We supply structured cabling to offices and data rooms, and our installers lose time and wires to punch-down tools. We need our own shielded Cat6a keystone jack that is wired without one.

1. Volume is 500,000 a year. Factory cost, packed, is to be 2.50 euros or less.
2. It fits keystone openings 14.8 mm wide and 19.3 mm high, at 16.5 mm pitch, in earthed metal panels 1.5 to 2.0 mm thick. The nose is the usual 14.5 x 16.0 mm. It goes in from behind and comes out again by hand.
3. It is at most 40 mm long and 25 mm high. Aim for 12 g, as we send much of it by air.
4. It takes RJ45 plugs to IEC 60603-7 for 750 matings. A plug goes in with 30 N or less and holds against a 75 N pull.
5. It takes four-pair shielded cable of 6 to 8 mm with solid wires of 22 to 26 AWG, and holds a cable pull of 50 N.
6. An installer wires it with one hand's squeeze of 100 N or less. He carries side cutters, a flat screwdriver and cable ties of 2.5 x 1 mm, and must be able to open the jack again and rewire it.
7. It meets the Cat6a connector limits to 500 MHz; there, mated crosstalk (NEXT) is 34 dB or better and return loss 14 dB or better.
8. Each contact carries 1.5 A at 57 V and withstands 1,000 V DC.
9. The cable's screen connects to the plug's shell and to the panel without an earth wire.
10. It works indoors from -10 to 60 °C. Any plastic is rated V-0.
11. The maker is a connector works with its own toolroom. No tool may have more than four slides. Final assembly is by hand at benches, without screws or glue.

# The design

**What eight wires ask of one hand**

The squeeze decides the layout. I allow 40 N to push the thickest wire into a contact that cuts its own way through the insulation, so eight wires need 320 N. A thumb on a cap would have to give all of it, and the brief allows 100 N. I need a lever.

One lever is the simplest. Hinged at the jack's upper corner, 8.45 mm above the centre, it must push on the middle of the wire cap or the cap tips. Even with the fingers at the 40 mm length limit, 25 mm behind the hinge, that takes 320 x 8.45 / 25 = 108 N before friction. So I use two jaws, above and below, which share the load. The wires' middle lies 1.35 mm below the cap's, so the cap's socket must take some tipping.

Each jaw drives the cap with hollow shoulders, arcs centred 3.8 mm from the pivot, so the leverage hardly changes over the last 1.9 mm of the stroke. The lower jaw's rearmost grip rib is 11.7 mm behind its pivot, which gives 160 x 3.8 / 11.7 = 52 N without friction. With friction I estimate 76 to 93 N for the thickest wires. Jaws 1.8 mm shorter, with that rib at 9.9 mm, would save 1.2 g but take up to 93 x 11.7 / 9.9 = 110 N, which is too much.

**Why the frame and jaws are zinc**

The pivot pins are a tight spot. Each takes 80 N rearward from the cap and up to 47 N from the fingers, 93 N together. The load acts 0.63 mm from the cheek on a 1.6 mm pin: 93 x 0.63 / 0.40 mm³ is about 146 MPa. Die-cast zinc yields near 230 MPa. Metal-plated plastic, held to 50 MPa, would need pins of 2.3 mm, and those leave only 0.1 mm of the body's lug above them.

Zinc also screens, and at this volume casting pays for its tools. One casting makes lever, pins, shoulders and screen, and the upper one the cable clamp as well. That serves the cost aim and leaves no loose pins to fit. Jaw walls are 0.8 mm and everything cast is nickel plated. The body's pivot eyes are cast open and their lips staked over the pins, so nothing is screwed.

The body also takes the plug's pull. Its latch catches on two shoulders, each about 1.1 x 1.1 mm: 75 / 2.4 mm² is 31 MPa, easy for zinc but a poor steady load for plastic.

**A latch that must bend**

The panel latch has to dip 1.0 mm over a free length of 8.8 mm. At 1.2 mm thick its strain is 1.5 x 1.2 x 1.0 / 8.8² = 2.3 %. Zinc yields at about 0.3 %, so a cast latch is out. Polycarbonate stands this for a few operations, so the latch is moulded with the block that carries the wire contacts.

A fixed ramp on the body enters the opening first, then the jack tips in. A low wedge behind each tooth keeps the latch bent by up to 0.3 mm, which presses the body onto the opening's lower edge and earths it.

**The port and its springs**

A green PC-ABS face plate forms the port's mouth and floor, the plug's stops and a comb for the contacts. It snaps into the body from the front.

Each contact is a hairpin of 0.4 mm phosphor bronze. The plug's blade presses 6.5 mm behind the front bend and lifts it 0.5 mm, for about 1.05 N. The bend sees 1.05 x 6.5 / (0.65 x 0.4² / 6) = 390 MPa. At the 0.45 mm width of the rest it would be 570 MPa, too near the strip's limit, so the hairpin is widened to 0.65 mm. Beryllium copper would bear the narrow bend, but the cost aim rules it out. Behind the hairpin the section is 0.18 mm². At about 12 milliohms, 1.5 A makes 27 mW.

**Crosstalk**

In the plug, pair 3-6 straddles pair 4-5, and that coupling has to be cancelled. The contacts of the other three pairs cross over behind the hairpins, above and below the contacts of 3-6, with 0.9 mm from level to level. That is not enough alone. I estimate that the largest correction is 2.1 pF. Between contact strips 0.5 mm apart in air it would need 119 mm² of plate, more than a whole board of 9.4 x 12 mm. On inner layers of a board, 0.1 mm apart, it needs about 6 mm². So a four-layer FR4 board, 1 mm thick, stands upright between the plug contacts and the wire contacts.

A PBT carrier, moulded over the eight contact tails, spaces them and takes the plug's upward push to the body's roof. The wires' push must not reach the solder either, so the wire contacts stand on shoulders in the block, whose flanges rest on the body's lugs.

**Cutting and holding the wires**

The wire contacts are tinned phosphor bronze blades with a 0.32 mm slot, narrower than 26 AWG copper at 0.40 mm. They stand in two columns of four. The polycarbonate cap has a hole split by a bar, two pairs to each window, and channels that lead the wires outward across the blades. Two ribs on its back stop it from bowing between the jaws' shoulders.

The shut jaws hold each other. Two springing legs on the upper jaw hook under horns on the lower one, with 0.35 mm of overlap. The hooks' faces slope at 35 degrees, so a screwdriver twisted between horn and ledge opens the jack for rewiring. A flat catch would hold harder but would not let go that way.

The cable lies in a half tube of 8 mm bore behind the upper jaw. A tie through two slots presses the folded screen onto two ribs. From there the screen's path runs through the jaws. I don't trust loose pivots to conduct, so a stainless leaf on each side presses on both jaws and on the plug's shell.

**Making and assembling it**

The body's tool has two cores and four slides, the most allowed. Each jaw needs one slide and the face plate two. Contacts, blades and leaves are stamped from strip.

The carrier is moulded over the contacts, whose tails are then soldered into the board from behind. The blades go into the block, the block onto the board, and the blades' tails are soldered from the front. The face plate snaps into the body, the leaves go in from behind, and the board group follows until its barbs click into the side windows. Then come the cap, the lower jaw and the upper jaw. Each jaw is fitted 20 degrees open and its pins sink into the eyes as it shuts. The lips are staked last.

**Against the brief**

1. Cost: not costed. Cast-in pins, snap fits, stamped springs and phosphor bronze serve it, but parts, assembly and packing must still be added up against 2.50 euros.
2. Panel: met on nominal sizes. The nose is 14.5 x 16.0 mm and the seat is 2.1 mm wide, but the latch's teeth lean back 0.1 mm into it, so the fit on a 2.0 mm panel is to be tested. The jaws, 14.8 mm across, leave 1.7 mm to a neighbour. The latch needs only a finger.
3. Size: met, 37.8 mm long and 22.1 mm high over posts and grip ribs. Mass: missed. I estimate 18.6 g against 12 g, most of it zinc. Plastic can't carry the pins, so I ask the buyer: is 18.6 g acceptable?
4. Plug: the catch carries 75 N at 31 MPa. Insertion force and 750 matings are to be tested.
5. Cable: 6 mm enters freely. At 8 mm the bore is full, with nothing left for the folded screen, so this size is missed. The bore in both jaws must grow by at least twice the screen's thickness, still to be measured, and the tie's slots must move outward with it, as they have only 0.2 mm to spare. It then needs a trial at 8 mm and at 6 mm, which will lie looser. That one 0.32 mm slot suits both 22 and 26 AWG isn't shown: the spread of its tines must be worked out and both sizes tried. I estimate that the hooks hold 70 to 90 N, but only 50 N at the least overlap, which is no margin. Their slope or least overlap must be reworked, within what the zinc legs can bend. The panel latch also relies on friction to hold that pull. Both are to be tested.
6. Squeeze: not shown. My estimate of up to 93 N with the thickest wires leaves only 7 N. It is to be measured with 22 AWG wires, as the friction in it is a guess. Rewiring with a screwdriver is possible; its force is to be tested.
7. Cat6a: missed on my estimate, with 31 dB of crosstalk and 13 dB of return loss at 500 MHz. The plates lie inside the board, so they must be resized in a new layout once first samples are measured. For return loss, the width and spacing of its tracks must be worked out again too, and the new board measured to 500 MHz.
8. Current: 27 mW a contact; the temperature rise is to be tested. So is 1,000 V, as the hairpins stand 0.37 mm apart.
9. Screen: a path exists to shell and panel. Its resistance is to be measured, also after the latch has aged under its standing bend.
10. Climate: all mouldings are V-0 grades. The temperature range is to be tested.
11. Tools and assembly: met, with four slides at most and no screws or glue.

One more weak spot: a 40 N wire puts about 77 MPa on the plastic under its blade's shoulders. Polycarbonate yields near 60 MPa, so it will probably dent, and the solder then starts to carry load. The shoulders need a larger bearing area, and I will section the first samples.

**Four changes still to make**

The model that follows still has the 8 mm bore and the untuned board, and neither the hooks nor the blades' shoulders are changed yet. All four hold up release; the mass waits only for the buyer's answer.

design.py (build123d, millimetres) builds the pieces and their assembly, and ends with product, the parts list, where each made piece names the folder of its shop programs. Its other words: bodies: what moves as one, the first standing still; joins: how the copies of a body hold; joints: a tree, each at 0 in the pose drawn; after: joints that move first; holds_by: the pair that keeps a setting, or hand, or load; flexible: thin and springy; stops: copies that meet at the end of a range; order: each copy with the way it comes from, and how far; show: about six seconds of the product at work; stands: false if it is held, hung or bolted down; mounted: what a wall, door or bench holds; set: formed after fitting; comes_out: pulls right out; bends: pressed aside as the other moves; limbs: a latch, tab or flap that bends as part of its piece; yearly: how many are made in a year; spec: the ratings, loads, sizes and flows of such a product; turn: leaves its place by turning; tools: tool points with their payload.

FILE: design.py
"""Cat6a shielded toolless keystone jack. The large pieces have their origin in the middle of the face; the cable leaves along +y."""
from math import cos, hypot, radians, sin, sqrt, tan

from build123d import *


DRAFT, JAW_DRAFT = 0.5, 1
SHUT_OFF = 3  # the lean of edges along which the halves of a tool shut on each other
PLAY, GAP = 0.1, 0.15  # a side, between pieces that nest and pieces that pass
EDGE_R, BREAK_R = 0.4, 0.2
WALL = 1.1  # of the mouldings

# Keystone nose; it grips a panel 1.5 to 2 thick in an opening of 14.8 x 19.3
NOSE_W, NOSE_H, NOSE_R = 14.5, 16, 0.6
FACE_T, NOSE_END = 1.2, 12.7
PANEL_FRONT, PANEL_BACK, PANEL_TOP = 7.7, 9.8, 10.4  # the back of the latch's teeth is at the panel's front
PANEL_BOTTOM, RAMP_W, RAMP_Y, STOP_LEAN = -8.7, 4.6, 5.2, 0.3  # the fixed ramp and stop under the nose
POST_IN, POST_OUT, POST_FRONT, POST_TOP, POST_FLAT, POST_END = 5, 6, 8.1, 11.9, 0.8, 14.2
TAB_END, TAB_LOW, TAB_TOP = 4.2, 3.3, 6.9
WINDOW_Y, WINDOW_L, WINDOW_H = 13.2, 1.8, 5
TONGUE_END, TONGUE_TIP, TONGUE_ROOT, TONGUE_R = 15.4, 2.9, 5.6, 1  # tip and root are half heights

# RJ45 port to IEC 60603-7
PORT_W, PORT_H, PORT_Z = 11.9, 6.8, -0.8
MOUTH = 0.1  # more at the front, for draft
SLOT_W, SLOT_Z, KEY_W, KEY_Z = 6.3, -6.1, 4.06, -7.3  # the two slots for the plug's latch
SILL_Z = -7.05
CATCH_Y, STOP_Y, STOP_H, COMB_Y = 2.4, 8.45, 1.2, 10.75
PITCH = 1.02
PORT_X, SLOT_X = (PORT_W + MOUTH) / 2, (SLOT_W + MOUTH) / 2
PORT_FLOOR, PORT_TOP = PORT_Z - (PORT_H + MOUTH) / 2, PORT_Z + (PORT_H + MOUTH) / 2
PIN_X = [(pin - 3.5) * PITCH for pin in range(8)]

# Inside the nose
ROOM_X, ROOM_Z = 6.4, 7.15  # half sizes
ROOF_END, ROOF_TIP, RIB_T = 15.6, 0.6, 0.75
BARB, BARB_L = 0.3, 0.95
COMB_SLOT, COMB_MOUTH, COMB_TOP = 0.6, 0.8, 1.2
COMB_END, FLANK_X = COMB_Y + WALL, PORT_X - GAP
ARM_IN, BARB_Y, LIP_END = FLANK_X - WALL, COMB_END - BARB_L, CATCH_Y + PLAY

# Shield leaves: a bow presses on the plug's shell, 4.4 behind the plug's front, with about 2 N, and a prong on each jaw with about 1.5 N
LEAF_T, LEAF_W, LEAF_Z, LEAF_R = 0.1, 2.5, -1, 0.6
LEAF_FLAT, LEAF_RISE, LEAF_CREST, LEAF_HEEL, LEAF_PRELOAD = 0.5, 0.6, 3.8, 10.1, 3
PRONG_IN, PRONG_W, PRONG_RUN, PRONG_RISE, PRONG_DIP = 3.4, 1.4, 3.5, 0.35, 0.1
LEAF_GROOVE_W = LEAF_W + 2 * (PLAY + GAP)

# Board and plug contacts. A blade 6.02 over the port's floor lifts its contact 0.5 off the comb: 1.05 N at 400 MPa
BOARD_W, BOARD_LOW, BOARD_TOP, BOARD_T, BOARD_R, BOARD_Y = 9.4, -5.8, 6.2, 1, 0.5, 12.8
BOARD_BACK, TAIL_OUT = BOARD_Y + BOARD_T, 0.5
CONTACT_T, CONTACT_W, CONTACT_R, CONTACT_SLOPE, CONTACT_PRELOAD = 0.4, 0.45, 0.8, 20, 3
KNEE, CROOK, LEVEL_Y, CONTACT_TIP = (1.5, 3.85), (2.65, 6.35), 7, 11.2  # corners of the centre line
HAIRPIN_W, HAIRPIN_END, JOG_Y, JOG_END = 0.65, 3.8, 4.4, 6.3  # wider where it bends most
# Against crosstalk, the pairs 1-2, 4-5 and 7-8 cross over behind the hairpins: pins, sideways jog and level of each kind
KINDS = {"Upper": ((1, 4, 7), PITCH, 5.2), "Middle": ((3, 6), 0, 4.3), "Lower": ((2, 5, 8), -PITCH, 3.4)}
CONTACT_TAILS = {pin: (PIN_X[pin - 1] + jog, level) for pins, jog, level in KINDS.values() for pin in pins}
CARRIER_X, CARRIER_Y, CARRIER_TOP, FOOT_W = ARM_IN - PLAY, 9, ROOM_Z - GAP, 0.55
CONTACT_HOLE, IDC_HOLE = 0.7, 0.9

# Insulation displacement contacts for 22 to 26 AWG, in two columns below the plug contacts' tails
IDC_T, IDC_W, IDC_L, IDC_X, IDC_Y, IDC_TOP, IDC_PITCH = 0.4, 2, 5.45, 3.7, 17.2, 2.4, 2.5
IDC_SLOT, IDC_SLOT_L, IDC_VEE, IDC_TIP_W, IDC_TAIL_W, IDC_OFFSET = 0.32, 4.2, 0.7, 1.5, 0.6, 0.45
IDC_TAIL_L = IDC_Y - BOARD_Y + TAIL_OUT
IDC_ROWS = [IDC_TOP - row * IDC_PITCH for row in range(4)]
IDC_AT = [(side * IDC_X, z, turn) for side in (-1, 1) for z, turn in zip(IDC_ROWS, (1, 1, 1, -1))]  # the lowest are turned over
IDC_TAILS = [(x, z - turn * IDC_OFFSET) for x, z, turn in IDC_AT]

# IDC block with the panel latch
BLOCK_X, BLOCK_IN, BLOCK_FRONT, FLANGE_IN, FLANGE_TOP = 6.25, 5.15, 12, 5.9, 8.9
DECK_Y, DECK_BACK, BOSS_X, STANDOFF_X = 18.3, 19.5, 4.5, 2.3
GUIDE_Z, GUIDE_KEY_W, GUIDE_KEY_H, LEAD_IN, GATE_SLOT = 7.55, 1.2, 0.8, 0.3, 3
CATCH_H, BLOCK_CATCH = WINDOW_H - 2 * BREAK_R, WINDOW_Y + WINDOW_L / 2 - PLAY
LATCH_W, LATCH_TIP, LATCH_LOW, LATCH_LIP = 9.8, 5.7, 9.7, 9.9
LATCH_TOP, LATCH_KNEE, LATCH_ROOT, LATCH_T, LATCH_PRESS = 10.65, 11, 9.1, 1.2, 8.5
LATCH_ARM_W, LATCH_HEAD_END = 8.2, 10.1  # narrower behind the posts
TOOTH_W, TOOTH_TOP, TOOTH_BULGE, TOOTH_R = 2.8, 11.6, (6.5, 11.1), 3.5
TOOTH_RAKE = 0.1  # keeps the teeth square to the panel when the cable is pulled
LATCH_PRELOAD = 0.25  # the panel's edge rests on a wedge behind each tooth, so that the latch presses the body onto the earthed panel

# Wire cap
CAP_X, CAP_Z, CAP_BACK = BLOCK_IN - GAP, GUIDE_Z - GAP, 24.1
WIRE_W, WIRE_DEPTH, NIP_W = 1.4, 2.2, 1
PAIRS_W, PAIRS_H, PAIRS_R = 4.6, 10.6, 1.2  # two twisted pairs of 2.7 pass on each side of the bar
CROWN_Y, CROWN_Z, CROWN_R, CROWN_IN = CAP_BACK - BREAK_R, 5.8, 1.5, 3.6  # the jaws bear on four crowns
CAP_RIB_H = 2.4
WIRE_FLOOR = DECK_BACK + WIRE_DEPTH

# Jaws
JAW_W, JAW_H, JAW_T, JAW_GAP, JAW_EDGE_R = 14.8, 10, 0.8, 0.25, 0.3
PIVOT_Y, PIVOT_Z, PIVOT_D, PIVOT_PLAY, EYE_X, EYE_MOUTH = 15, 8.45, 1.6, 0.06, 5.2, 0.9
LUG_R, LUG_X, LUG_TOP, LUG_FRONT, LUG_CORNER, BODY_END = 1, 6.35, 9.8, 12.4, 13.6, 16.5
EAR_R, PLATE_Y, PLATE_RAMP = 2.2, BODY_END + 0.1, 17.4
UPPER_END, LOWER_END, JAW_CHAMFER = 32, 30.2, 1.4
SEAM_Y, SEAM_STEP, SEAM_R, SEAM_GAP = 29.5, 3.4, 2.9, 0.1
LEG_Y, LEG_Z, LEG_R = LOWER_END + SEAM_GAP, -6.2, 0.9
HORN_X, HORN_T, HORN_END, HORN_TOP, HORN_TIP = 6.45, 1.1, 34.1, 1, 0.7
CATCH_END, CATCH_Z, CATCH_RISE = 32.3, 3.9, (33, 2.7)  # long enough for the hooks when the cable rocks both jaws
HOOK, HOOK_SLOPE, SLIT_X, LEG_ROOT, PAD_Z = 0.35, 35, 5.8, 7.4, 8.3
HOOK_X, HOOK_Z = HORN_X - HOOK, -CATCH_Z - HOOK * tan(radians(HOOK_SLOPE))
# The shoulders are hollow arcs, eccentric to the pivots: they drive the cap its last 1.9 at a steady leverage of 3 to 1
SHOULDER_IN, SHOULDER_OUT, CAM_OFFSET = 4.05, 5.2, 3.8
CAM_Z = PIVOT_Z - CAM_OFFSET
CAM_R = hypot(CROWN_Y - PIVOT_Y, CROWN_Z - CAM_Z) + CROWN_R + PLAY / 2
GRIP_FROM_END, GRIP_PITCH, GRIP_N, GRIP_W, GRIP_BOW, GRIP_T, GRIP_H = 9.3, 1.45, 5, 8.6, 1.3, 0.6, 0.2  # repeated under the lower jaw
GROOVE_X, GROOVE_FROM_END, GROOVE_L, GROOVE_W, GROOVE_DEPTH = 6, 5.6, 4.4, 0.6, 0.2
CABLE_R, BITE, BITE_PITCH = 4, 0.3, 1.4
TAIL_END, TAIL_R = 37.8, 6.9
LEDGE_Y, TIE_Y, TIE_L = 32.7, 35.5, 2.8  # for a tie of 2.5 x 1
UPPER_OPEN, LOWER_OPEN, CAP_OUT, LEG_SPRING = 89, 100, 9, 1.8
SWING_Y, SWING_Z, SWING = 11, 9.1, 20  # the jaws are swung in about this line when they are fitted
LIFT = JAW_H + GRIP_H

CUT, KEEP = Mode.SUBTRACT, Mode.INTERSECT
SIDES = (-1, 1)


def slope(degrees):
    return tan(radians(degrees))


def span(size, middle=0):
    return middle - size / 2, middle + size / 2


def rect(u, v, *radius):
    return [(u[0], v[0], *radius), (u[1], v[0], *radius), (u[1], v[1], *radius), (u[0], v[1], *radius)]


def mirrored(half):
    """A whole front view from its right half."""
    return half + [(-u, *rest) for u, *rest in reversed(half)]


def flipped(corners, side):
    return [(u, side * v, *radius) for u, v, *radius in corners]


def outline(corners):
    """A sketch through corners (u, v), or (u, v, radius) where they are round."""
    points = [corner[:2] for corner in corners]
    clockwise = sum(a[0] * b[1] - a[1] * b[0] for a, b in zip(points, points[1:] + points[:1])) < 0
    with BuildSketch() as sketch:
        Polygon(points[::-1] if clockwise else points, align=None)
        for u, v, radius in (corner for corner in corners if len(corner) == 3):
            fillet(sketch.vertices().sort_by_distance((u, v, 0))[0], radius)
    return sketch.sketch


def box(x, y, z, mode=Mode.ADD):
    """A box between two values on each axis."""
    with Locations((sum(x) / 2, sum(y) / 2, sum(z) / 2)):
        Box(*(abs(b - a) for a, b in (x, y, z)), mode=mode)


def across(corners, x, mode=Mode.ADD):
    """Extrudes a side view (y, z) between two values of x."""
    extrude(Plane.YZ.offset(x[0]) * outline(corners), x[1] - x[0], dir=(1, 0, 0), mode=mode)


def along(corners, y, mode=Mode.ADD, draft=0):
    """Extrudes a front view (x, z) from y[0] to y[1], narrowing by the draft."""
    way = 1 if y[1] > y[0] else -1
    with BuildPart() as prism:
        extrude(outline(flipped(corners, -way)), abs(y[1] - y[0]), taper=draft)
    add(Plane((0, y[0], 0), x_dir=(1, 0, 0), z_dir=(0, way, 0)) * prism.part, mode=mode)


def upward(corners, z, mode=Mode.ADD):
    """Extrudes a plan (x, y) between two values of z."""
    extrude(Plane.XY.offset(z[0]) * outline(corners), z[1] - z[0], dir=(0, 0, 1), mode=mode)


def tab_outline(gap):
    return [(FACE_T, TAB_LOW - gap), (TAB_END + gap, TAB_LOW - gap, NOSE_R), (TAB_END + gap, TAB_TOP + gap, NOSE_R), (FACE_T, TAB_TOP + gap)]


def rear_room():
    with BuildPart() as room:
        # For the IDC block; its front step catches the face plate's barbs
        along(rect(span(2 * ROOM_X), span(2 * ROOM_Z)), (BODY_END, COMB_Y), draft=DRAFT)
        # The pocket for the plug's latch has the slot's full width at the catch
        along(rect(span(2 * (SLOT_X + drop(BODY_END))), (KEY_Z, PORT_FLOOR)), (BODY_END, CATCH_Y), draft=DRAFT)
    return room.part


def rail_underside(y):
    # The face plate's rails and the ribs under them rise toward the rear
    return SLOT_Z + (y - FACE_T) * slope(SHUT_OFF)


def over_ribs():
    """The side view of the port's room over the ribs."""
    return [(FACE_T, SLOT_Z - PLAY), (COMB_Y, rail_underside(COMB_Y) - PLAY), (COMB_Y, PORT_Z), (FACE_T, PORT_Z)]


def make_body():
    half, top, ceiling = NOSE_W / 2, NOSE_H / 2, ROOM_Z - PLAY
    lug = [(LUG_FRONT, ceiling), (LUG_FRONT, top), (LUG_CORNER, LUG_TOP, EDGE_R), (BODY_END, LUG_TOP, LUG_R), (BODY_END, ceiling, EDGE_R)]
    post = [(POST_FRONT, top), (POST_FRONT, PANEL_TOP, NOSE_R), (PANEL_BACK, PANEL_TOP), (PANEL_BACK, POST_TOP, BREAK_R),
            (PANEL_BACK + POST_FLAT, POST_TOP, 1), (POST_END, LUG_TOP), (POST_END, top)]
    tongue = [(NOSE_END, -TONGUE_ROOT), (TONGUE_END, -TONGUE_TIP, TONGUE_R), (TONGUE_END, TONGUE_TIP, TONGUE_R), (NOSE_END, TONGUE_ROOT)]
    with BuildPart() as body:
        along(rect(span(NOSE_W), span(NOSE_H), NOSE_R), (FACE_T, NOSE_END))
        across([(NOSE_END, ceiling), (ROOF_END, ceiling), (ROOF_END, ROOM_Z + ROOF_TIP), (NOSE_END, top)], span(2 * POST_IN))
        across(flipped(lug, -1), span(2 * LUG_X))
        for side in SIDES:
            across(post, (side * POST_IN, side * POST_OUT))
            across(lug, (side * (LATCH_ARM_W / 2 + GAP), side * LUG_X))
            across(tongue, (side * (ROOM_X - PLAY), side * half))
        # Fixed keystone ramp, panel seat and a stop that leans, so that the jack tips into a thick panel; a rib ends the lower jaw's swing
        across([(RAMP_Y, -top), (PANEL_FRONT - EDGE_R, -LUG_TOP), (PANEL_FRONT, -LUG_TOP), (PANEL_FRONT, PANEL_BOTTOM), (PANEL_BACK, PANEL_BOTTOM),
                (PANEL_BACK + STOP_LEAN, -LUG_TOP), (PANEL_BACK + POST_FLAT, -LUG_TOP), (PANEL_BACK + 2 * POST_FLAT, -top)], span(RAMP_W))
        along(mirrored([(RIB_T - GAP, -LUG_TOP), (RIB_T, -top)]), (PANEL_BACK + POST_FLAT, PIVOT_Y))
        # The port; the face plate's rails lie on two ribs
        along(mirrored([(SLOT_X + RIB_T, PORT_FLOOR), (SLOT_X + RIB_T, -ROOM_Z), (PORT_X, -ROOM_Z), (PORT_X, ROOM_Z)]), (FACE_T, COMB_Y), CUT, DRAFT)
        across(over_ribs(), span(2 * ARM_IN), CUT)
        # A groove for each shield leaf, drafted from the front, ends flush with the rear room's wall
        groove_x = ROOM_X - (BODY_END - COMB_Y) * slope(DRAFT) + drop(COMB_Y)
        along(rect(span(2 * groove_x), span(LEAF_GROOVE_W, LEAF_Z)), (FACE_T, COMB_Y), CUT, DRAFT)
        # The plug's latch passes the narrow slot and springs out behind its shoulders
        box(span(KEY_W), (FACE_T, CATCH_Y), (KEY_Z, SLOT_Z), CUT)
        add(rear_room(), mode=CUT)
        for side in SIDES:
            across(tab_outline(PLAY), (side * POST_IN, side * half), CUT)
            across(rect(span(WINDOW_L, WINDOW_Y), span(WINDOW_H), BREAK_R), (side * POST_IN, side * half), CUT)
            # Blind eyes, whose rear walls carry the jaws' pull; their lips are staked over the pins
            for up in SIDES:
                with Locations(Location((side * (LUG_X + EYE_X) / 2, PIVOT_Y, up * PIVOT_Z), (0, 90, 0))):
                    Cylinder(PIVOT_D / 2 + PIVOT_PLAY, LUG_X - EYE_X, mode=CUT)
                box((side * EYE_X, side * LUG_X), span(EYE_MOUTH, PIVOT_Y), (up * PIVOT_Z, up * LUG_TOP), CUT)
    return body.part


def drop(y):
    """What the draft has taken from the port's faces at this depth."""
    return (y - FACE_T) * slope(DRAFT)


def between_arms():
    # The plan of the room for the hairpins and the carrier, which widens toward the rear
    return mirrored([(ARM_IN + (y - CARRIER_Y) * slope(SHUT_OFF), y) for y in (FACE_T, COMB_END)])


def make_face_plate():
    with BuildPart() as plate:
        along(rect(span(NOSE_W), span(NOSE_H), NOSE_R), (0, FACE_T))
        fillet(plate.faces().sort_by(Axis.Y)[0].edges(), EDGE_R)
        along(mirrored([(KEY_W / 2, SILL_Z), (KEY_W / 2, SLOT_Z), (SLOT_X, SLOT_Z), (SLOT_X, PORT_FLOOR), (PORT_X, PORT_FLOOR), (PORT_X, PORT_TOP)]), (0, FACE_T), CUT)
        # Floor rails with the plug's stops, and the rear wall
        across([(FACE_T, SLOT_Z), (COMB_END, rail_underside(COMB_END)), (COMB_END, COMB_TOP), (COMB_Y, COMB_TOP), (COMB_Y, PORT_FLOOR + STOP_H),
                (STOP_Y, PORT_FLOOR + STOP_H, BREAK_R), (STOP_Y, PORT_FLOOR + drop(STOP_Y)), (FACE_T, PORT_FLOOR)], span(2 * FLANK_X))
        along(rect(span(2 * SLOT_X), (KEY_Z, PORT_Z)), (FACE_T, COMB_Y), CUT, DRAFT)
        # The block over the port ends in the side tabs; two tapered snap arms run on from it
        across(tab_outline(0), span(NOSE_W))
        with BuildPart():
            across([(FACE_T, PORT_TOP), (COMB_END, PORT_TOP - drop(COMB_END)), (COMB_END, TAB_TOP - drop(COMB_END)), (FACE_T, TAB_TOP)], span(NOSE_W))
            tip = FLANK_X + PLAY + BARB
            upward(mirrored([(FLANK_X, FACE_T), (FLANK_X, BARB_Y), (tip, BARB_Y), (tip, BARB_Y + BREAK_R), (FLANK_X, COMB_END)]), (0, ROOM_Z), KEEP)
        # Room for the hairpins, over a lip that carries the port's roof on past the catch
        upward(between_arms(), (COMB_TOP, ROOM_Z), CUT)
        across([(FACE_T, PORT_TOP), (LIP_END, PORT_TOP - drop(LIP_END)), (LIP_END, PORT_TOP + EDGE_R), (FACE_T, PORT_TOP + WALL)], span(2 * ARM_IN))
        # A flared comb preloads the contacts' tips and guides them through their stroke
        floor = contact_line(0)[-1][1] - CONTACT_T / 2 * cos(radians(CONTACT_SLOPE))
        for x in PIN_X:
            slot = mirrored([(COMB_SLOT / 2, floor), (COMB_SLOT / 2, COMB_TOP - LEAD_IN), (COMB_MOUTH / 2, COMB_TOP)])
            along([(x + u, z) for u, z in slot], (COMB_Y, COMB_END), CUT)
    return plate.part

def make_idc_block():
    skirt, boss = ROOM_Z - GAP, IDC_Y - WALL
    side_view = [(BLOCK_FRONT, skirt - PLAY), (BODY_END, skirt), (BODY_END, FLANGE_TOP), (CAP_BACK, GUIDE_Z + WALL)]
    barb = [(BLOCK_X - PLAY / 2, BLOCK_FRONT), (BLOCK_X, WINDOW_Y - WINDOW_L / 2 + GAP), (ROOM_X + BARB, BLOCK_CATCH - BREAK_R), (ROOM_X + BARB, BLOCK_CATCH)]
    nose = [(LATCH_TIP, LATCH_LIP), (LATCH_TIP, LATCH_LOW)]
    with BuildPart() as block:
        # A tub whose flanges stand on the body's lugs, so that the wires' push passes the board by; its barbs show in the windows
        across(side_view + flipped(side_view, -1)[::-1], span(2 * BLOCK_X))
        upward(mirrored([*barb[:2], (BLOCK_X, BODY_END), (BLOCK_X - (CAP_BACK - BODY_END) * slope(DRAFT), CAP_BACK)]), span(2 * LUG_TOP), KEEP)
        upward(mirrored(barb), span(CATCH_H))
        along(rect(span(2 * BLOCK_IN), span(2 * FLANGE_IN)), (BLOCK_FRONT, DECK_Y), CUT, DRAFT)
        upward(mirrored([(BLOCK_IN, BLOCK_FRONT), (BLOCK_IN - (BODY_END - BLOCK_FRONT) * slope(DRAFT), BODY_END)]), span(2 * ROOM_Z), CUT)
        # A keyed socket guides the cap and keeps the wires' cut ends from the jaws
        along(rect(span(2 * BLOCK_IN), span(2 * GUIDE_Z)), (CAP_BACK, DECK_BACK), CUT, DRAFT)
        along(rect(span(GUIDE_KEY_W), (GUIDE_Z - GUIDE_KEY_H, GUIDE_Z + WALL / 2)), (DECK_BACK, CAP_BACK), draft=DRAFT)
        # The vestige of the cap's gate runs in a slot opposite the key
        along(rect(span(GATE_SLOT), (-LUG_TOP, -FLANGE_IN)), (CAP_BACK, DECK_BACK), CUT, DRAFT)
        # Two ribs stiffen the deck and back the board, clear of the plug contacts' solder
        for side in SIDES:
            along(rect((side * (STANDOFF_X - WALL / 2), side * BOSS_X), span(2 * (FLANGE_IN + PLAY))), (DECK_Y, boss), draft=DRAFT)
            for top, front in ((IDC_TOP, BOARD_BACK), (FLANGE_IN, BOARD_BACK + WALL)):
                along(rect(span(WALL, side * STANDOFF_X), (BOARD_LOW, top)), (DECK_Y, front), draft=DRAFT)
        # Each IDC stands on its shoulders in a slot
        for (x, z, _), (_, tail) in zip(IDC_AT, IDC_TAILS):
            along(rect(span(IDC_T + PLAY, x), span(IDC_W + PLAY, z)), (DECK_BACK, IDC_Y), CUT, DRAFT)
            box(span(IDC_T + 2 * PLAY, x), (boss, IDC_Y), span(IDC_TAIL_W + PLAY, tail), CUT)
        # Keystone panel latch, with a tooth at each side of its head; the head's wings pass over the body's lugs on their way in
        arm = [*nose, (LATCH_KNEE, LATCH_LOW - BREAK_R, 6), (BODY_END, LATCH_ROOT - LATCH_T), (DECK_Y, LATCH_ROOT - LATCH_T), (DECK_Y, FLANGE_TOP - PLAY),
               (BODY_END, LATCH_ROOT), (LATCH_KNEE, LATCH_TOP - PLAY, 6), (PANEL_FRONT, LATCH_TOP), (LATCH_TIP + NOSE_R, LATCH_TOP)]
        head = [nose[0], (LATCH_HEAD_END, LATCH_LIP), (LATCH_HEAD_END, LATCH_TOP - PLAY), (PANEL_FRONT, LATCH_TOP + LATCH_PRELOAD),
                (PANEL_FRONT + TOOTH_RAKE, TOOTH_TOP), (PANEL_FRONT - TOOTH_RAKE, TOOTH_TOP), (*TOOTH_BULGE, TOOTH_R)]
        across(arm, span(LATCH_ARM_W))
        for side in SIDES:
            across(head, (side * (LATCH_W / 2 - TOOTH_W), side * LATCH_W / 2))
    return block.part


def make_wire_cap():
    # Presses the eight wires into the IDCs
    with BuildPart() as cap:
        along(rect(span(2 * CAP_X), span(2 * CAP_Z), EDGE_R), (DECK_BACK, CAP_BACK), draft=DRAFT)
        chamfer(cap.faces().sort_by(Axis.Y)[0].edges(), LEAD_IN)
        along(rect(span(GUIDE_KEY_W + 4 * GAP), (GUIDE_Z - GUIDE_KEY_H - 2 * GAP, GUIDE_Z)), (CAP_BACK, DECK_BACK), CUT, DRAFT)
        for side in SIDES:
            with BuildSketch(Plane.YZ.offset(side * CROWN_IN)):
                with Locations([(CROWN_Y, up * CROWN_Z) for up in SIDES]):
                    Circle(CROWN_R)
                split(bisect_by=Plane.YZ.offset(CAP_BACK - PLAY))
            extrude(amount=side * (CAP_X - PLAY - CROWN_IN))
            # A rib from crown to crown keeps the cap from bowing under the wires; it stands between the jaws' shoulders
            along(rect((side * PAIRS_W / 2, side * (CROWN_IN + PLAY / 2)), span(2 * CROWN_Z)), (CAP_BACK, CAP_BACK + CAP_RIB_H), draft=DRAFT)
        # A hole whose bar parts the pairs, and the room in which they fan out
        with BuildSketch(Plane.XZ.offset(-WIRE_FLOOR)):
            RectangleRounded(PAIRS_W - PLAY, PAIRS_H, PAIRS_R)
            Rectangle(PAIRS_W, WALL, mode=CUT)
        extrude(amount=WIRE_FLOOR - CAP_BACK, mode=CUT)
        along(rect(span(PAIRS_W), (IDC_ROWS[-1] - WIRE_W / 2, PAIRS_H / 2 + PLAY)), (DECK_BACK, WIRE_FLOOR), CUT)
        # Wire channels that nip the insulation beyond the blades, crossed by a pocket for each blade; all have flared mouths
        for z in IDC_ROWS:
            box(span(2 * IDC_X), (DECK_BACK, WIRE_FLOOR), span(WIRE_W, z), CUT)
            across([(y, z + u) for u, y in flared(NIP_W, WIRE_FLOOR)], span(2 * CAP_X), CUT)
        pocket_x, pocket_z = IDC_T + 2 * PLAY, IDC_W + 2 * PLAY
        for x, z, _ in IDC_AT:
            along(rect(span(pocket_x, x), span(pocket_z, z)), (DECK_BACK, IDC_Y + IDC_L + 2 * GAP), CUT, DRAFT)
            upward([(x + u, y) for u, y in flared(pocket_x, DECK_BACK + 3 * LEAD_IN)], span(IDC_PITCH + PLAY, z), CUT)
    return cap.part


def flared(width, end):
    """The section of a slot in the cap's front."""
    return mirrored([((width + WIRE_W - NIP_W) / 2, DECK_BACK), (width / 2, DECK_BACK + 2 * LEAD_IN), (width / 2 - (end - DECK_BACK) * slope(DRAFT), end)])


def strip(points, radius, thickness):
    """A wide bent strip along a centre line in the y-z plane."""
    with BuildPart() as bent:
        with BuildLine(Plane.YZ) as path:
            FilletPolyline(points, radius=radius + thickness / 2)
        with BuildSketch(Plane.XZ.offset(-points[0][0])):
            with Locations((0, points[0][1])):
                Rectangle(NOSE_W, thickness)
        sweep(path=path.wire())
    return bent.part


def contact_line(level):
    tip = CONTACT_TIP, KNEE[1] - (CONTACT_TIP - KNEE[0]) * slope(CONTACT_SLOPE)
    return [(BOARD_BACK + TAIL_OUT, level), (LEVEL_Y, level), CROOK, KNEE, tip]


def contact_lane(jog):
    """Places along y, each with the middle and the width of the contact there."""
    return [(FACE_T, 0, HAIRPIN_W), (HAIRPIN_END, 0, HAIRPIN_W), (JOG_Y, 0, CONTACT_W), (JOG_END, jog, CONTACT_W), (BOARD_BACK + TAIL_OUT, jog, CONTACT_W)]


def contact(kind):
    _, jog, level = KINDS[kind]
    between = KINDS["Lower"][2] - CONTACT_T / 2 - PLAY
    with BuildPart() as spring:
        for lane, z in ((contact_lane(0), (-ROOM_Z, between)), (contact_lane(jog), (between, ROOM_Z))):  # the sloping leg, and the run over it
            upward([(x + side * width / 2, y) for side in SIDES for y, x, width in lane[::side]], z)
        add(strip(contact_line(level), CONTACT_R, CONTACT_T), mode=KEEP)
    return spring.part


def make_upper_contact():
    return contact("Upper")


def make_middle_contact():
    return contact("Middle")


def make_lower_contact():
    return contact("Lower")


def lead_frame():
    """The eight contacts in their places."""
    return [Pos(PIN_X[pin - 1], 0, 0) * spring for kind, (pins, _, _) in KINDS.items() for spring in [contact(kind)] for pin in pins]


def make_carrier():
    # Moulded over the contacts: it spaces their tails and takes the plug's push to the body's roof; two feet keep it off the pads
    parting, back = KINDS["Middle"][2], BOARD_Y - TAIL_OUT
    with BuildPart() as carrier:
        along(mirrored([(CARRIER_X - PLAY, PORT_TOP), (CARRIER_X, parting), (CARRIER_X - PLAY, CARRIER_TOP)]), (CARRIER_Y, BOARD_Y))
        box(span(2 * (CARRIER_X - FOOT_W)), (back, BOARD_Y), (PORT_TOP, CARRIER_TOP), CUT)
        add(lead_frame(), mode=CUT)
    return carrier.part


def leaf_line():
    """From the tip behind the face: the bow stands into the port, and the prongs bow the other way behind the body's tongue."""
    foot = FACE_T + LEAF_FLAT + 2 * GAP
    floor = -(COMB_Y - foot) * slope(2 * DRAFT)  # the groove deepens toward the front
    corners = [(foot - LEAF_FLAT, floor), (foot, floor), (LEAF_CREST, LEAF_RISE), (LEAF_HEEL, 0),
               (TONGUE_END, 0), (TONGUE_END + PRONG_RUN, -PRONG_RISE), (TONGUE_END + 2 * PRONG_RUN, PRONG_DIP + PRONG_RUN * slope(2 * DRAFT))]
    return [(y, z + LEAF_T / 2) for y, z in corners]


def leaf_outline():
    """A fork, whose bar lies between the body's step and the IDC block's barb."""
    (tip, _), *_, (end, _) = leaf_line()
    bar, bar_back, out = COMB_Y + PLAY, WINDOW_Y - WINDOW_L / 2, PRONG_IN + PRONG_W
    return mirrored([(LEAF_W / 2, tip), (LEAF_W / 2, bar), (out, bar), (out, end), (PRONG_IN, end), (PRONG_IN, bar_back)])


def make_shield_leaf():
    with BuildPart() as leaf:
        add(strip(leaf_line(), LEAF_R, LEAF_T))
        upward(leaf_outline(), span(2 * WALL), KEEP)
    return leaf.part


def idc_outline():
    """The blade with its V mouth, from the shoulders that stand in the block; the tines taper, which leaves them room to spread."""
    half = IDC_W / 2
    left, right = span(IDC_TAIL_W, -IDC_OFFSET)
    tips = mirrored([(half, 0), (half, DECK_BACK - IDC_Y), (IDC_TIP_W / 2, IDC_L), (IDC_TIP_W / 2 - BREAK_R, IDC_L), (IDC_SLOT / 2, IDC_L - IDC_VEE)])
    return [*tips, (left, 0), (left, -IDC_TAIL_L), (right, -IDC_TAIL_L), (right, 0)]


def make_idc():
    # Insulation displacement contact
    with BuildPart() as idc:
        with BuildSketch():
            add(outline(idc_outline()))
            with Locations((0, IDC_L - IDC_SLOT_L / 2)):
                SlotOverall(IDC_SLOT_L, IDC_SLOT, rotation=90, mode=CUT)
        extrude(amount=IDC_T / 2, both=True)
    return idc.part


def make_board():
    # Joins the plug contacts to the IDCs and cancels the plug's crosstalk; it touches no zinc, and its copper stays 1.4 from it
    with BuildPart() as board:
        with BuildSketch():
            add(outline(rect(span(BOARD_W), (BOARD_LOW, BOARD_TOP), BOARD_R)))
            with Locations(list(CONTACT_TAILS.values())):
                Circle(CONTACT_HOLE / 2, mode=CUT)
            with Locations(IDC_TAILS):
                Circle(IDC_HOLE / 2, mode=CUT)
        extrude(amount=BOARD_T)
    return board.part


def lean(height):
    """What the draft has taken from a jaw's faces at this height over the seam."""
    return height * slope(JAW_DRAFT)


def shoulder_section(side):
    ceiling = JAW_H - JAW_T
    return [(side * x, z) for x, z in ((SHOULDER_IN - lean(ceiling), ceiling), (SHOULDER_IN, 0), (SHOULDER_OUT - lean(ceiling), 0), (SHOULDER_OUT, ceiling))]


def jaw(end, rear_edge):
    """A channel that opens downward, with ears, pivot pins, shoulders and grip ribs."""
    half, inner, ceiling = JAW_W / 2, JAW_W / 2 - JAW_T, JAW_H - JAW_T
    ear, heel, knee = NOSE_END + JAW_GAP, TONGUE_END + JAW_GAP, JAW_H - JAW_CHAMFER
    side_view = [(heel, 0), (heel, TONGUE_TIP + SEAM_GAP, TONGUE_R), (ear, TONGUE_ROOT + SEAM_GAP, TONGUE_R), (ear, LUG_TOP, EAR_R), (PLATE_Y, LUG_TOP),
                 (PLATE_RAMP, JAW_H), (end - lean(knee) - JAW_CHAMFER, JAW_H, NOSE_R), (end - lean(knee), knee, NOSE_R), *rear_edge]
    root = end - JAW_T / 2
    with BuildPart() as shell:
        across(side_view, span(JAW_W + 1))
        along(mirrored([(half - lean(z), z) for z in (-JAW_H, 2 * JAW_H)]), (0, TAIL_END), KEEP)
        cheeks = shell.faces().sort_by(Axis.X)
        fillet(cheeks[0].edges() + cheeks[-1].edges(), JAW_EDGE_R)
        with BuildPart(mode=CUT):
            back = end - JAW_T
            across([(0, 0), (back, 0), (back - lean(knee), knee - EDGE_R), (back - JAW_CHAMFER + EDGE_R, ceiling - PLAY), (PLATE_Y, ceiling), (0, ceiling)], span(JAW_W))
            along(mirrored([(inner, 0), (inner - lean(ceiling), ceiling, EDGE_R)]), (0, TAIL_END), KEEP)
            along(mirrored([(inner, 0), (inner - lean(JAW_H), JAW_H)]), (0, PLATE_Y))
        for side in SIDES:
            # Pivot pin
            with BuildSketch(Plane.YZ.offset(side * inner)):
                with Locations((PIVOT_Y, PIVOT_Z)):
                    Circle(PIVOT_D / 2)
            extrude(amount=-side * (inner - EYE_X - PLAY))
            # Shoulder that drives the cap home; it stands clear of the cheek
            with BuildPart():
                with BuildSketch(Plane.YZ) as cam:
                    add(outline([(CAP_BACK, 0), (root, 0), (root, ceiling - WALL), (root - WALL, ceiling), (CAP_BACK + WALL, ceiling), (CAP_BACK + WALL, CAM_Z)]))
                    with Locations((PIVOT_Y, CAM_Z)):
                        Circle(CAM_R, mode=CUT)
                    fillet(cam.vertices().sort_by(Axis.X)[0], BREAK_R)
                extrude(amount=side * half)
                along(shoulder_section(side), (0, TAIL_END), KEEP)
        with BuildSketch(Plane.XY.offset(JAW_H)):
            with Locations([(0, end - GRIP_FROM_END + rib * GRIP_PITCH) for rib in range(GRIP_N)]):
                SlotArc(Edge.make_three_point_arc((-GRIP_W / 2, GRIP_BOW), (0, 0), (GRIP_W / 2, GRIP_BOW)), GRIP_T)
        extrude(amount=GRIP_H)
        for side in SIDES:
            box(span(GROOVE_W, side * GROOVE_X), span(GROOVE_L, end - GROOVE_FROM_END), (JAW_H - GROOVE_DEPTH, JAW_H), CUT)
    return shell.part


def cradle():
    """Half a tube round the cable, from the upper jaw's rear wall to a flange."""
    tube, root, wall, flange = CABLE_R + JAW_T, UPPER_END - JAW_T / 2, UPPER_END - GAP, TAIL_END - JAW_T
    with BuildPart() as half_tube:
        revolve(outline([(0, root), (tube + NOSE_R, root), (tube + NOSE_R, wall), (tube, wall, EDGE_R), (tube, flange - lean(TAIL_R), JAW_EDGE_R),
                         (TAIL_R, flange - lean(tube), BREAK_R), (TAIL_R, TAIL_END - lean(TAIL_R), BREAK_R), (0, TAIL_END)]), Axis.Y)
        split(bisect_by=Plane.XY)
    return half_tube.part


def cable_bore():
    """Two ribs under the cable tie bite the folded screen."""
    ribs = [(CABLE_R - bite, y + step) for y in span(BITE_PITCH, TIE_Y) for bite, step in ((0, -BITE), (BITE, 0), (0, BITE))]
    revolve(outline([(0, CAP_BACK), (CABLE_R, CAP_BACK), *ribs, (CABLE_R, TAIL_END), (0, TAIL_END)]), Axis.Y, mode=CUT)


def leg_inside(z):
    """A point (x, z) on the inner face of a leg, which the die's upper half forms through the slit."""
    return JAW_W / 2 - JAW_T + z * slope(DRAFT), z


def slit_edge(z):
    """A point (x, z) on a slit's other edge."""
    return SLIT_X - z * slope(SHUT_OFF), z


def slit_side_view():
    # The slits and the hooks under them narrow downward
    shut = slope(SHUT_OFF)
    return [(LEG_Y, JAW_H), (LEG_Y, PAD_Z), (LEG_Y + (PAD_Z - LEG_Z) * shut, LEG_Z), (UPPER_END + LEG_Z * shut, LEG_Z), (UPPER_END, 0), (UPPER_END, JAW_H)]


def make_upper_jaw():
    seam, step, inner = SEAM_Y + SEAM_GAP, SEAM_GAP - SEAM_STEP, JAW_W / 2 - JAW_T
    leg = [(UPPER_END, 0), (UPPER_END + lean(LEG_Z), LEG_Z, LEG_R), (LEG_Y - lean(LEG_Z), LEG_Z, EDGE_R), (LEG_Y, step), (seam, step), (seam, 0, SEAM_R)]
    with BuildPart() as upper:
        add(jaw(UPPER_END, leg))
        # Two legs reach down behind the lower jaw, narrowing from the parting line
        along(mirrored([(JAW_W / 2 + z * slope(DRAFT), z) for z in (-JAW_H, 2 * JAW_H)]), (0, TAIL_END), KEEP)
        foot = inner - LEG_Z * slope(DRAFT), LEG_Z
        with BuildPart(mode=CUT):
            along(mirrored([(inner, 0), foot]), (0, UPPER_END))
            across(slit_side_view(), span(JAW_W), CUT)
        for side in SIDES:  # pads carry the shoulders' load past the slits' ends to the cheeks
            box((side * (SHOULDER_OUT - PLAY), side * inner), (CAP_BACK + WALL, LEG_Y), (PAD_Z, JAW_H - JAW_T))
        # Slits in the rear wall let the legs spring outward. Their hooks draw under the lower jaw's horns on sloping faces,
        # and let go when a screwdriver is twisted between a horn and the ledge
        hook_root = leg_inside(-CATCH_Z)[0]
        with BuildPart(mode=CUT):
            along(mirrored([slit_edge(0), slit_edge(JAW_H), leg_inside(JAW_H), leg_inside(HOOK_Z + (hook_root - HOOK_X) * slope(HOOK_SLOPE)), (HOOK_X, HOOK_Z),
                            (HOOK_X, HOOK_Z - BREAK_R), foot]), (LEG_Y, UPPER_END))
            across(slit_side_view(), span(JAW_W), KEEP)
        # Cable tail, on a ledge
        add(cradle())
        along(mirrored([(TAIL_R - GAP, 0), (TAIL_R - GAP, JAW_T, BREAK_R)]), (LEDGE_Y, TAIL_END - JAW_T / 2))
        cable_bore()
        for side in SIDES:  # slots for the installer's cable tie
            box((side * (CABLE_R + JAW_T + PLAY), side * (TAIL_R - JAW_T)), span(TIE_L, TIE_Y), (0, JAW_T), CUT)
    return upper.part


def make_lower_jaw():
    """Drawn the same way up as the upper jaw."""
    with BuildPart() as lower:
        add(jaw(LOWER_END, [(LOWER_END, SEAM_STEP), (SEAM_Y, SEAM_STEP), (SEAM_Y, 0, SEAM_R)]))
        # The rear wall rises to the seam between the upper jaw's cheeks
        back = LOWER_END - JAW_T
        across([(back, 0), (LOWER_END - BREAK_R, 0), (LOWER_END, SEAM_STEP), (back - lean(SEAM_STEP), SEAM_STEP)], span(JAW_W - 2 * (JAW_T + GAP)))
        # Two horns lead the upper jaw's hooks along their swing to the catches; the cable tie passes behind them
        root = LOWER_END - JAW_T / 2
        for side in SIDES:
            across([(root, HORN_TOP), (HORN_END, HORN_TOP, BREAK_R), (HORN_END, HORN_TOP + HORN_TIP), CATCH_RISE, (CATCH_END, CATCH_Z), (root, CATCH_Z)],
                   (side * (HORN_X - HORN_T), side * HORN_X))
        cable_bore()
    return lower.part

if __name__ == "__main__":
    jack = Pos(0, 0, LIFT)
    upper, middle, lower, idc, leaf = make_upper_contact(), make_middle_contact(), make_lower_contact(), make_idc(), make_shield_leaf()
    leaf_x = ROOM_X - BODY_END * slope(DRAFT)
    assembly = Compound(children=[
        jack * make_body(),  # Body-1
        jack * make_face_plate(),  # Face plate-1
        jack * make_upper_jaw(),  # Upper jaw-1
        jack * Rot(0, 180, 0) * make_lower_jaw(),  # Lower jaw-1
        jack * make_idc_block(),  # IDC block-1
        jack * make_wire_cap(),  # Wire cap-1
        jack * make_carrier(),  # Contact carrier-1
        jack * Pos(0, BOARD_BACK, 0) * Rot(90, 0, 0) * make_board(),  # Board-1
        *[jack * Pos(PIN_X[pin - 1], 0, 0) * upper for pin in KINDS["Upper"][0]],  # Upper contact
        *[jack * Pos(PIN_X[pin - 1], 0, 0) * middle for pin in KINDS["Middle"][0]],  # Middle contact
        *[jack * Pos(PIN_X[pin - 1], 0, 0) * lower for pin in KINDS["Lower"][0]],  # Lower contact
        *[jack * Pos(x, IDC_Y, z) * Rot(0, -turn * 90, 0) * idc for x, z, turn in IDC_AT],  # IDC
        *[jack * Pos(side * leaf_x, 0, LEAF_Z) * Rot(0, 0, -side * DRAFT) * Rot(0, -side * 90, 0) * leaf for side in SIDES],  # Shield leaf
    ])

CONTACTS = [f"{kind} contact-{n}" for kind, (pins, _, _) in KINDS.items() for n in range(1, len(pins) + 1)]
IDCS = [f"IDC-{n}" for n in range(1, 9)]
LEAVES, JAWS = ["Shield leaf-1", "Shield leaf-2"], ["Upper jaw-1", "Lower jaw-1"]
UPPER_PIVOT, LOWER_PIVOT = [0, PIVOT_Y, LIFT + PIVOT_Z], [0, PIVOT_Y, LIFT - PIVOT_Z]
LEGS = {"left leg": -1, "right leg": 1}
LEGS_OUT, LEGS_IN = dict.fromkeys(LEGS, LEG_SPRING), dict.fromkeys(LEGS, 0)


def leg_limb(name, side):
    low, high = sorted((side * (HOOK_X - PLAY), side * JAW_W))
    return {"name": name, "of": "Upper jaw-1", "box": [[low, NOSE_END, -JAW_H], [high, UPPER_END + PLAY, LEG_ROOT]],
            "at": [side * (JAW_W - JAW_T) / 2, SEAM_Y - SEAM_R, LIFT + LEG_ROOT], "axis": [0, -side, 0], "range": [0, LEG_SPRING]}


def squeeze(angle):
    """Both jaws at this angle, with the cap against their shoulders."""
    turn = radians(angle)
    reach = sqrt((CAM_R - CROWN_R - PLAY / 2) ** 2 - (CROWN_Z - PIVOT_Z + CAM_OFFSET * cos(turn)) ** 2)
    return {"upper": angle, "lower": angle, "cap": round(PIVOT_Y + CAM_OFFSET * sin(turn) + reach - CROWN_Y, 2)}


product = {
    "name": "Cat6a shielded toolless keystone jack",
    "yearly": 500000,
    # The zinc is ZP5 and the phosphor bronze is spring temper
    "pieces": {
        "Body": {"folder": "body", "material": "zinc", "finish": "nickel", "set": True},
        "Upper jaw": {"folder": "upper_jaw", "material": "zinc", "finish": "nickel"},
        "Lower jaw": {"folder": "lower_jaw", "material": "zinc", "finish": "nickel"},
        "Face plate": {"folder": "face_plate", "material": "PC-ABS V0", "finish": "#12d488 plastic"},
        "IDC block": {"folder": "idc_block", "material": "PC V0", "finish": "white plastic"},
        "Wire cap": {"folder": "wire_cap", "material": "PC V0", "finish": "white plastic"},
        "Contact carrier": {"folder": "carrier", "material": "PBT-GF30 V0", "finish": "black plastic"},
        "Board": {"folder": "board", "material": "FR4", "finish": "green plastic"},
        **{f"{kind} contact": {"folder": f"{kind.lower()}_contact", "material": "phosphor bronze", "finish": "gold", "flexible": True} for kind in KINDS},
        "IDC": {"folder": "idc", "material": "phosphor bronze", "finish": "tin"},
        "Shield leaf": {"folder": "shield_leaf", "material": "stainless spring steel 301", "finish": "stainless steel", "flexible": True},
    },
    "bodies": {"frame": ["Body-1"], "upper jaw": ["Upper jaw-1"], "lower jaw": ["Lower jaw-1"], "cap": ["Wire cap-1"]},
    "joins": [["Face plate-1", "Body-1", "snap"], ["IDC block-1", "Body-1", "snap"],
              *[["Contact carrier-1", copy, "overmould"] for copy in CONTACTS], *[[copy, "Board-1", "solder"] for copy in CONTACTS + IDCS]],
    "bends": [[leaf, jaw] for leaf in LEAVES for jaw in JAWS],
    "joints": [
        {"name": "upper", "type": "hinge", "on": "frame", "moves": "upper jaw", "at": UPPER_PIVOT, "axis": [1, 0, 0], "range": [0, UPPER_OPEN],
         "after": LEGS_OUT, "holds_by": ["Upper jaw-1", "Lower jaw-1"]},
        {"name": "lower", "type": "hinge", "on": "frame", "moves": "lower jaw", "at": LOWER_PIVOT, "axis": [-1, 0, 0], "range": [0, LOWER_OPEN],
         "after": {**LEGS_OUT, "upper": UPPER_OPEN}, "holds_by": ["Lower jaw-1", "Upper jaw-1"]},
        {"name": "cap", "type": "slide", "on": "frame", "moves": "cap", "at": [0, DECK_BACK, LIFT], "axis": [0, 1, 0], "range": [0, CAP_OUT], "comes_out": True,
         "after": {"upper": UPPER_OPEN, "lower": LOWER_OPEN}},
    ],
    "limbs": [{"name": "latch", "of": "IDC block-1", "box": [[-POST_IN, 0, ROOM_Z + GAP], [POST_IN, BODY_END - PLAY, POST_TOP]],
               "at": [0, BODY_END - PLAY, LIFT + LATCH_ROOT - LATCH_T / 2], "axis": [1, 0, 0], "range": [0, LATCH_PRESS]},
              *[leg_limb(name, side) for name, side in LEGS.items()]],
    "stops": [{"joint": "upper", "at": 0, "between": ["Upper jaw-1", "Lower jaw-1"]}, {"joint": "upper", "at": UPPER_OPEN, "between": ["Upper jaw-1", "Body-1"]},
              {"joint": "lower", "at": LOWER_OPEN, "between": ["Lower jaw-1", "Body-1"]}, {"joint": "cap", "at": 0, "between": ["Wire cap-1", "IDC block-1"]}],
    "order": [
        {"put": ["Body-1"]},
        {"put": ["Face plate-1"], "from": [0, -1, 0], "travel": 14},
        {"put": LEAVES, "from": [0, 1, 0], "travel": 16},
        {"group": "lead frame", "steps": [{"put": CONTACTS}, {"put": ["Contact carrier-1"], "from": [0, 1, 0], "travel": 6}]},
        {"group": "block", "steps": [{"put": ["IDC block-1"]}, {"put": IDCS, "from": [0, 1, 0], "travel": 13}]},
        # The contacts are soldered from behind before the block goes on, and the IDCs from the front, below the carrier
        {"group": "insert", "steps": [
            {"put": ["Board-1"]},
            {"put": ["@lead frame"], "from": [0, -1, 0], "travel": 4},
            {"put": ["@block"], "from": [0, 1, 0], "travel": 10}]},
        {"put": ["@insert"], "from": [0, 1, 0], "travel": 22},
        {"put": ["Wire cap-1"], "from": [0, 1, 0], "travel": CAP_OUT},
        # The pins sink into the open eyes as each jaw shuts, so that its roof passes behind the ridges; these are staked with the jaws shut
        {"put": ["Lower jaw-1"], "turn": {"at": [0, SWING_Y, LIFT - SWING_Z], "axis": [-1, 0, 0], "angle": SWING}, "from": [0, 0, -1], "travel": 14},
        {"put": ["Upper jaw-1"], "turn": {"at": [0, SWING_Y, LIFT + SWING_Z], "axis": [1, 0, 0], "angle": SWING}, "from": [0, 0, 1], "travel": 16},
    ],
    "show": [{"move": LEGS_OUT, "seconds": 0.3}, {"move": {"upper": 70}, "seconds": 0.7}, {"move": {"lower": 70, **LEGS_IN}, "seconds": 0.7},
             {"move": {"cap": CAP_OUT}, "seconds": 0.7}, {"move": {"cap": squeeze(28)["cap"] - PLAY}, "seconds": 0.7}, {"move": squeeze(28), "seconds": 0.7},
             {"move": {**squeeze(14), **LEGS_OUT}, "seconds": 0.6}, {"move": {"upper": 0, "lower": 0, "cap": 0}, "seconds": 0.6},
             {"move": LEGS_IN, "seconds": 0.1}, {"move": {"latch": LATCH_PRESS}, "seconds": 0.5}, {"move": {"latch": 0}, "seconds": 0.5}],
    "stands": False,
    "mounted": ["Body-1"],
    # Loads: pull and push on the plug, eight wires at 40 N between the jaws and the block's deck, and pull on the cable
    "spec": {"mates": [["Face plate-1", "RJ45 jack"], ["Body-1", "keystone jack"]], "size": [37.8, 14.8, 22], "grams": 12, "volts": 57,
             "loads": [{"on": "Body-1", "newtons": 75, "way": [0, -1, 0], "at": [(KEY_W + SLOT_W) / 4, CATCH_Y, LIFT + (SLOT_Z + KEY_Z) / 2]},
                       {"on": "Face plate-1", "newtons": 30, "way": [0, 1, 0], "at": [(SLOT_X + FLANK_X) / 2, STOP_Y, LIFT + PORT_FLOOR + STOP_H / 2]},
                       *[{"on": name, "newtons": 160, "way": [0, 1, 0], "at": [(SHOULDER_IN + SHOULDER_OUT) / 2, PIVOT_Y + CAM_R, LIFT + up * CAM_Z]}
                         for name, up in zip(JAWS, (1, -1))],
                       *[{"on": "IDC block-1", "newtons": 160, "way": [0, -1, 0], "at": [side * IDC_X, DECK_BACK, LIFT + sum(IDC_ROWS) / 4]} for side in SIDES],
                       {"on": "Upper jaw-1", "newtons": 50, "way": [0, 1, 0], "at": [0, TIE_Y, LIFT + CABLE_R]}],
             "amps": {**{f"{kind} contact-1": 1.5 for kind in KINDS}, "IDC-1": 1.5},
             "swap": {"pull": [0, 1, 0], "grip": "Upper jaw-1", "release": "latch", "tools": False}},
}
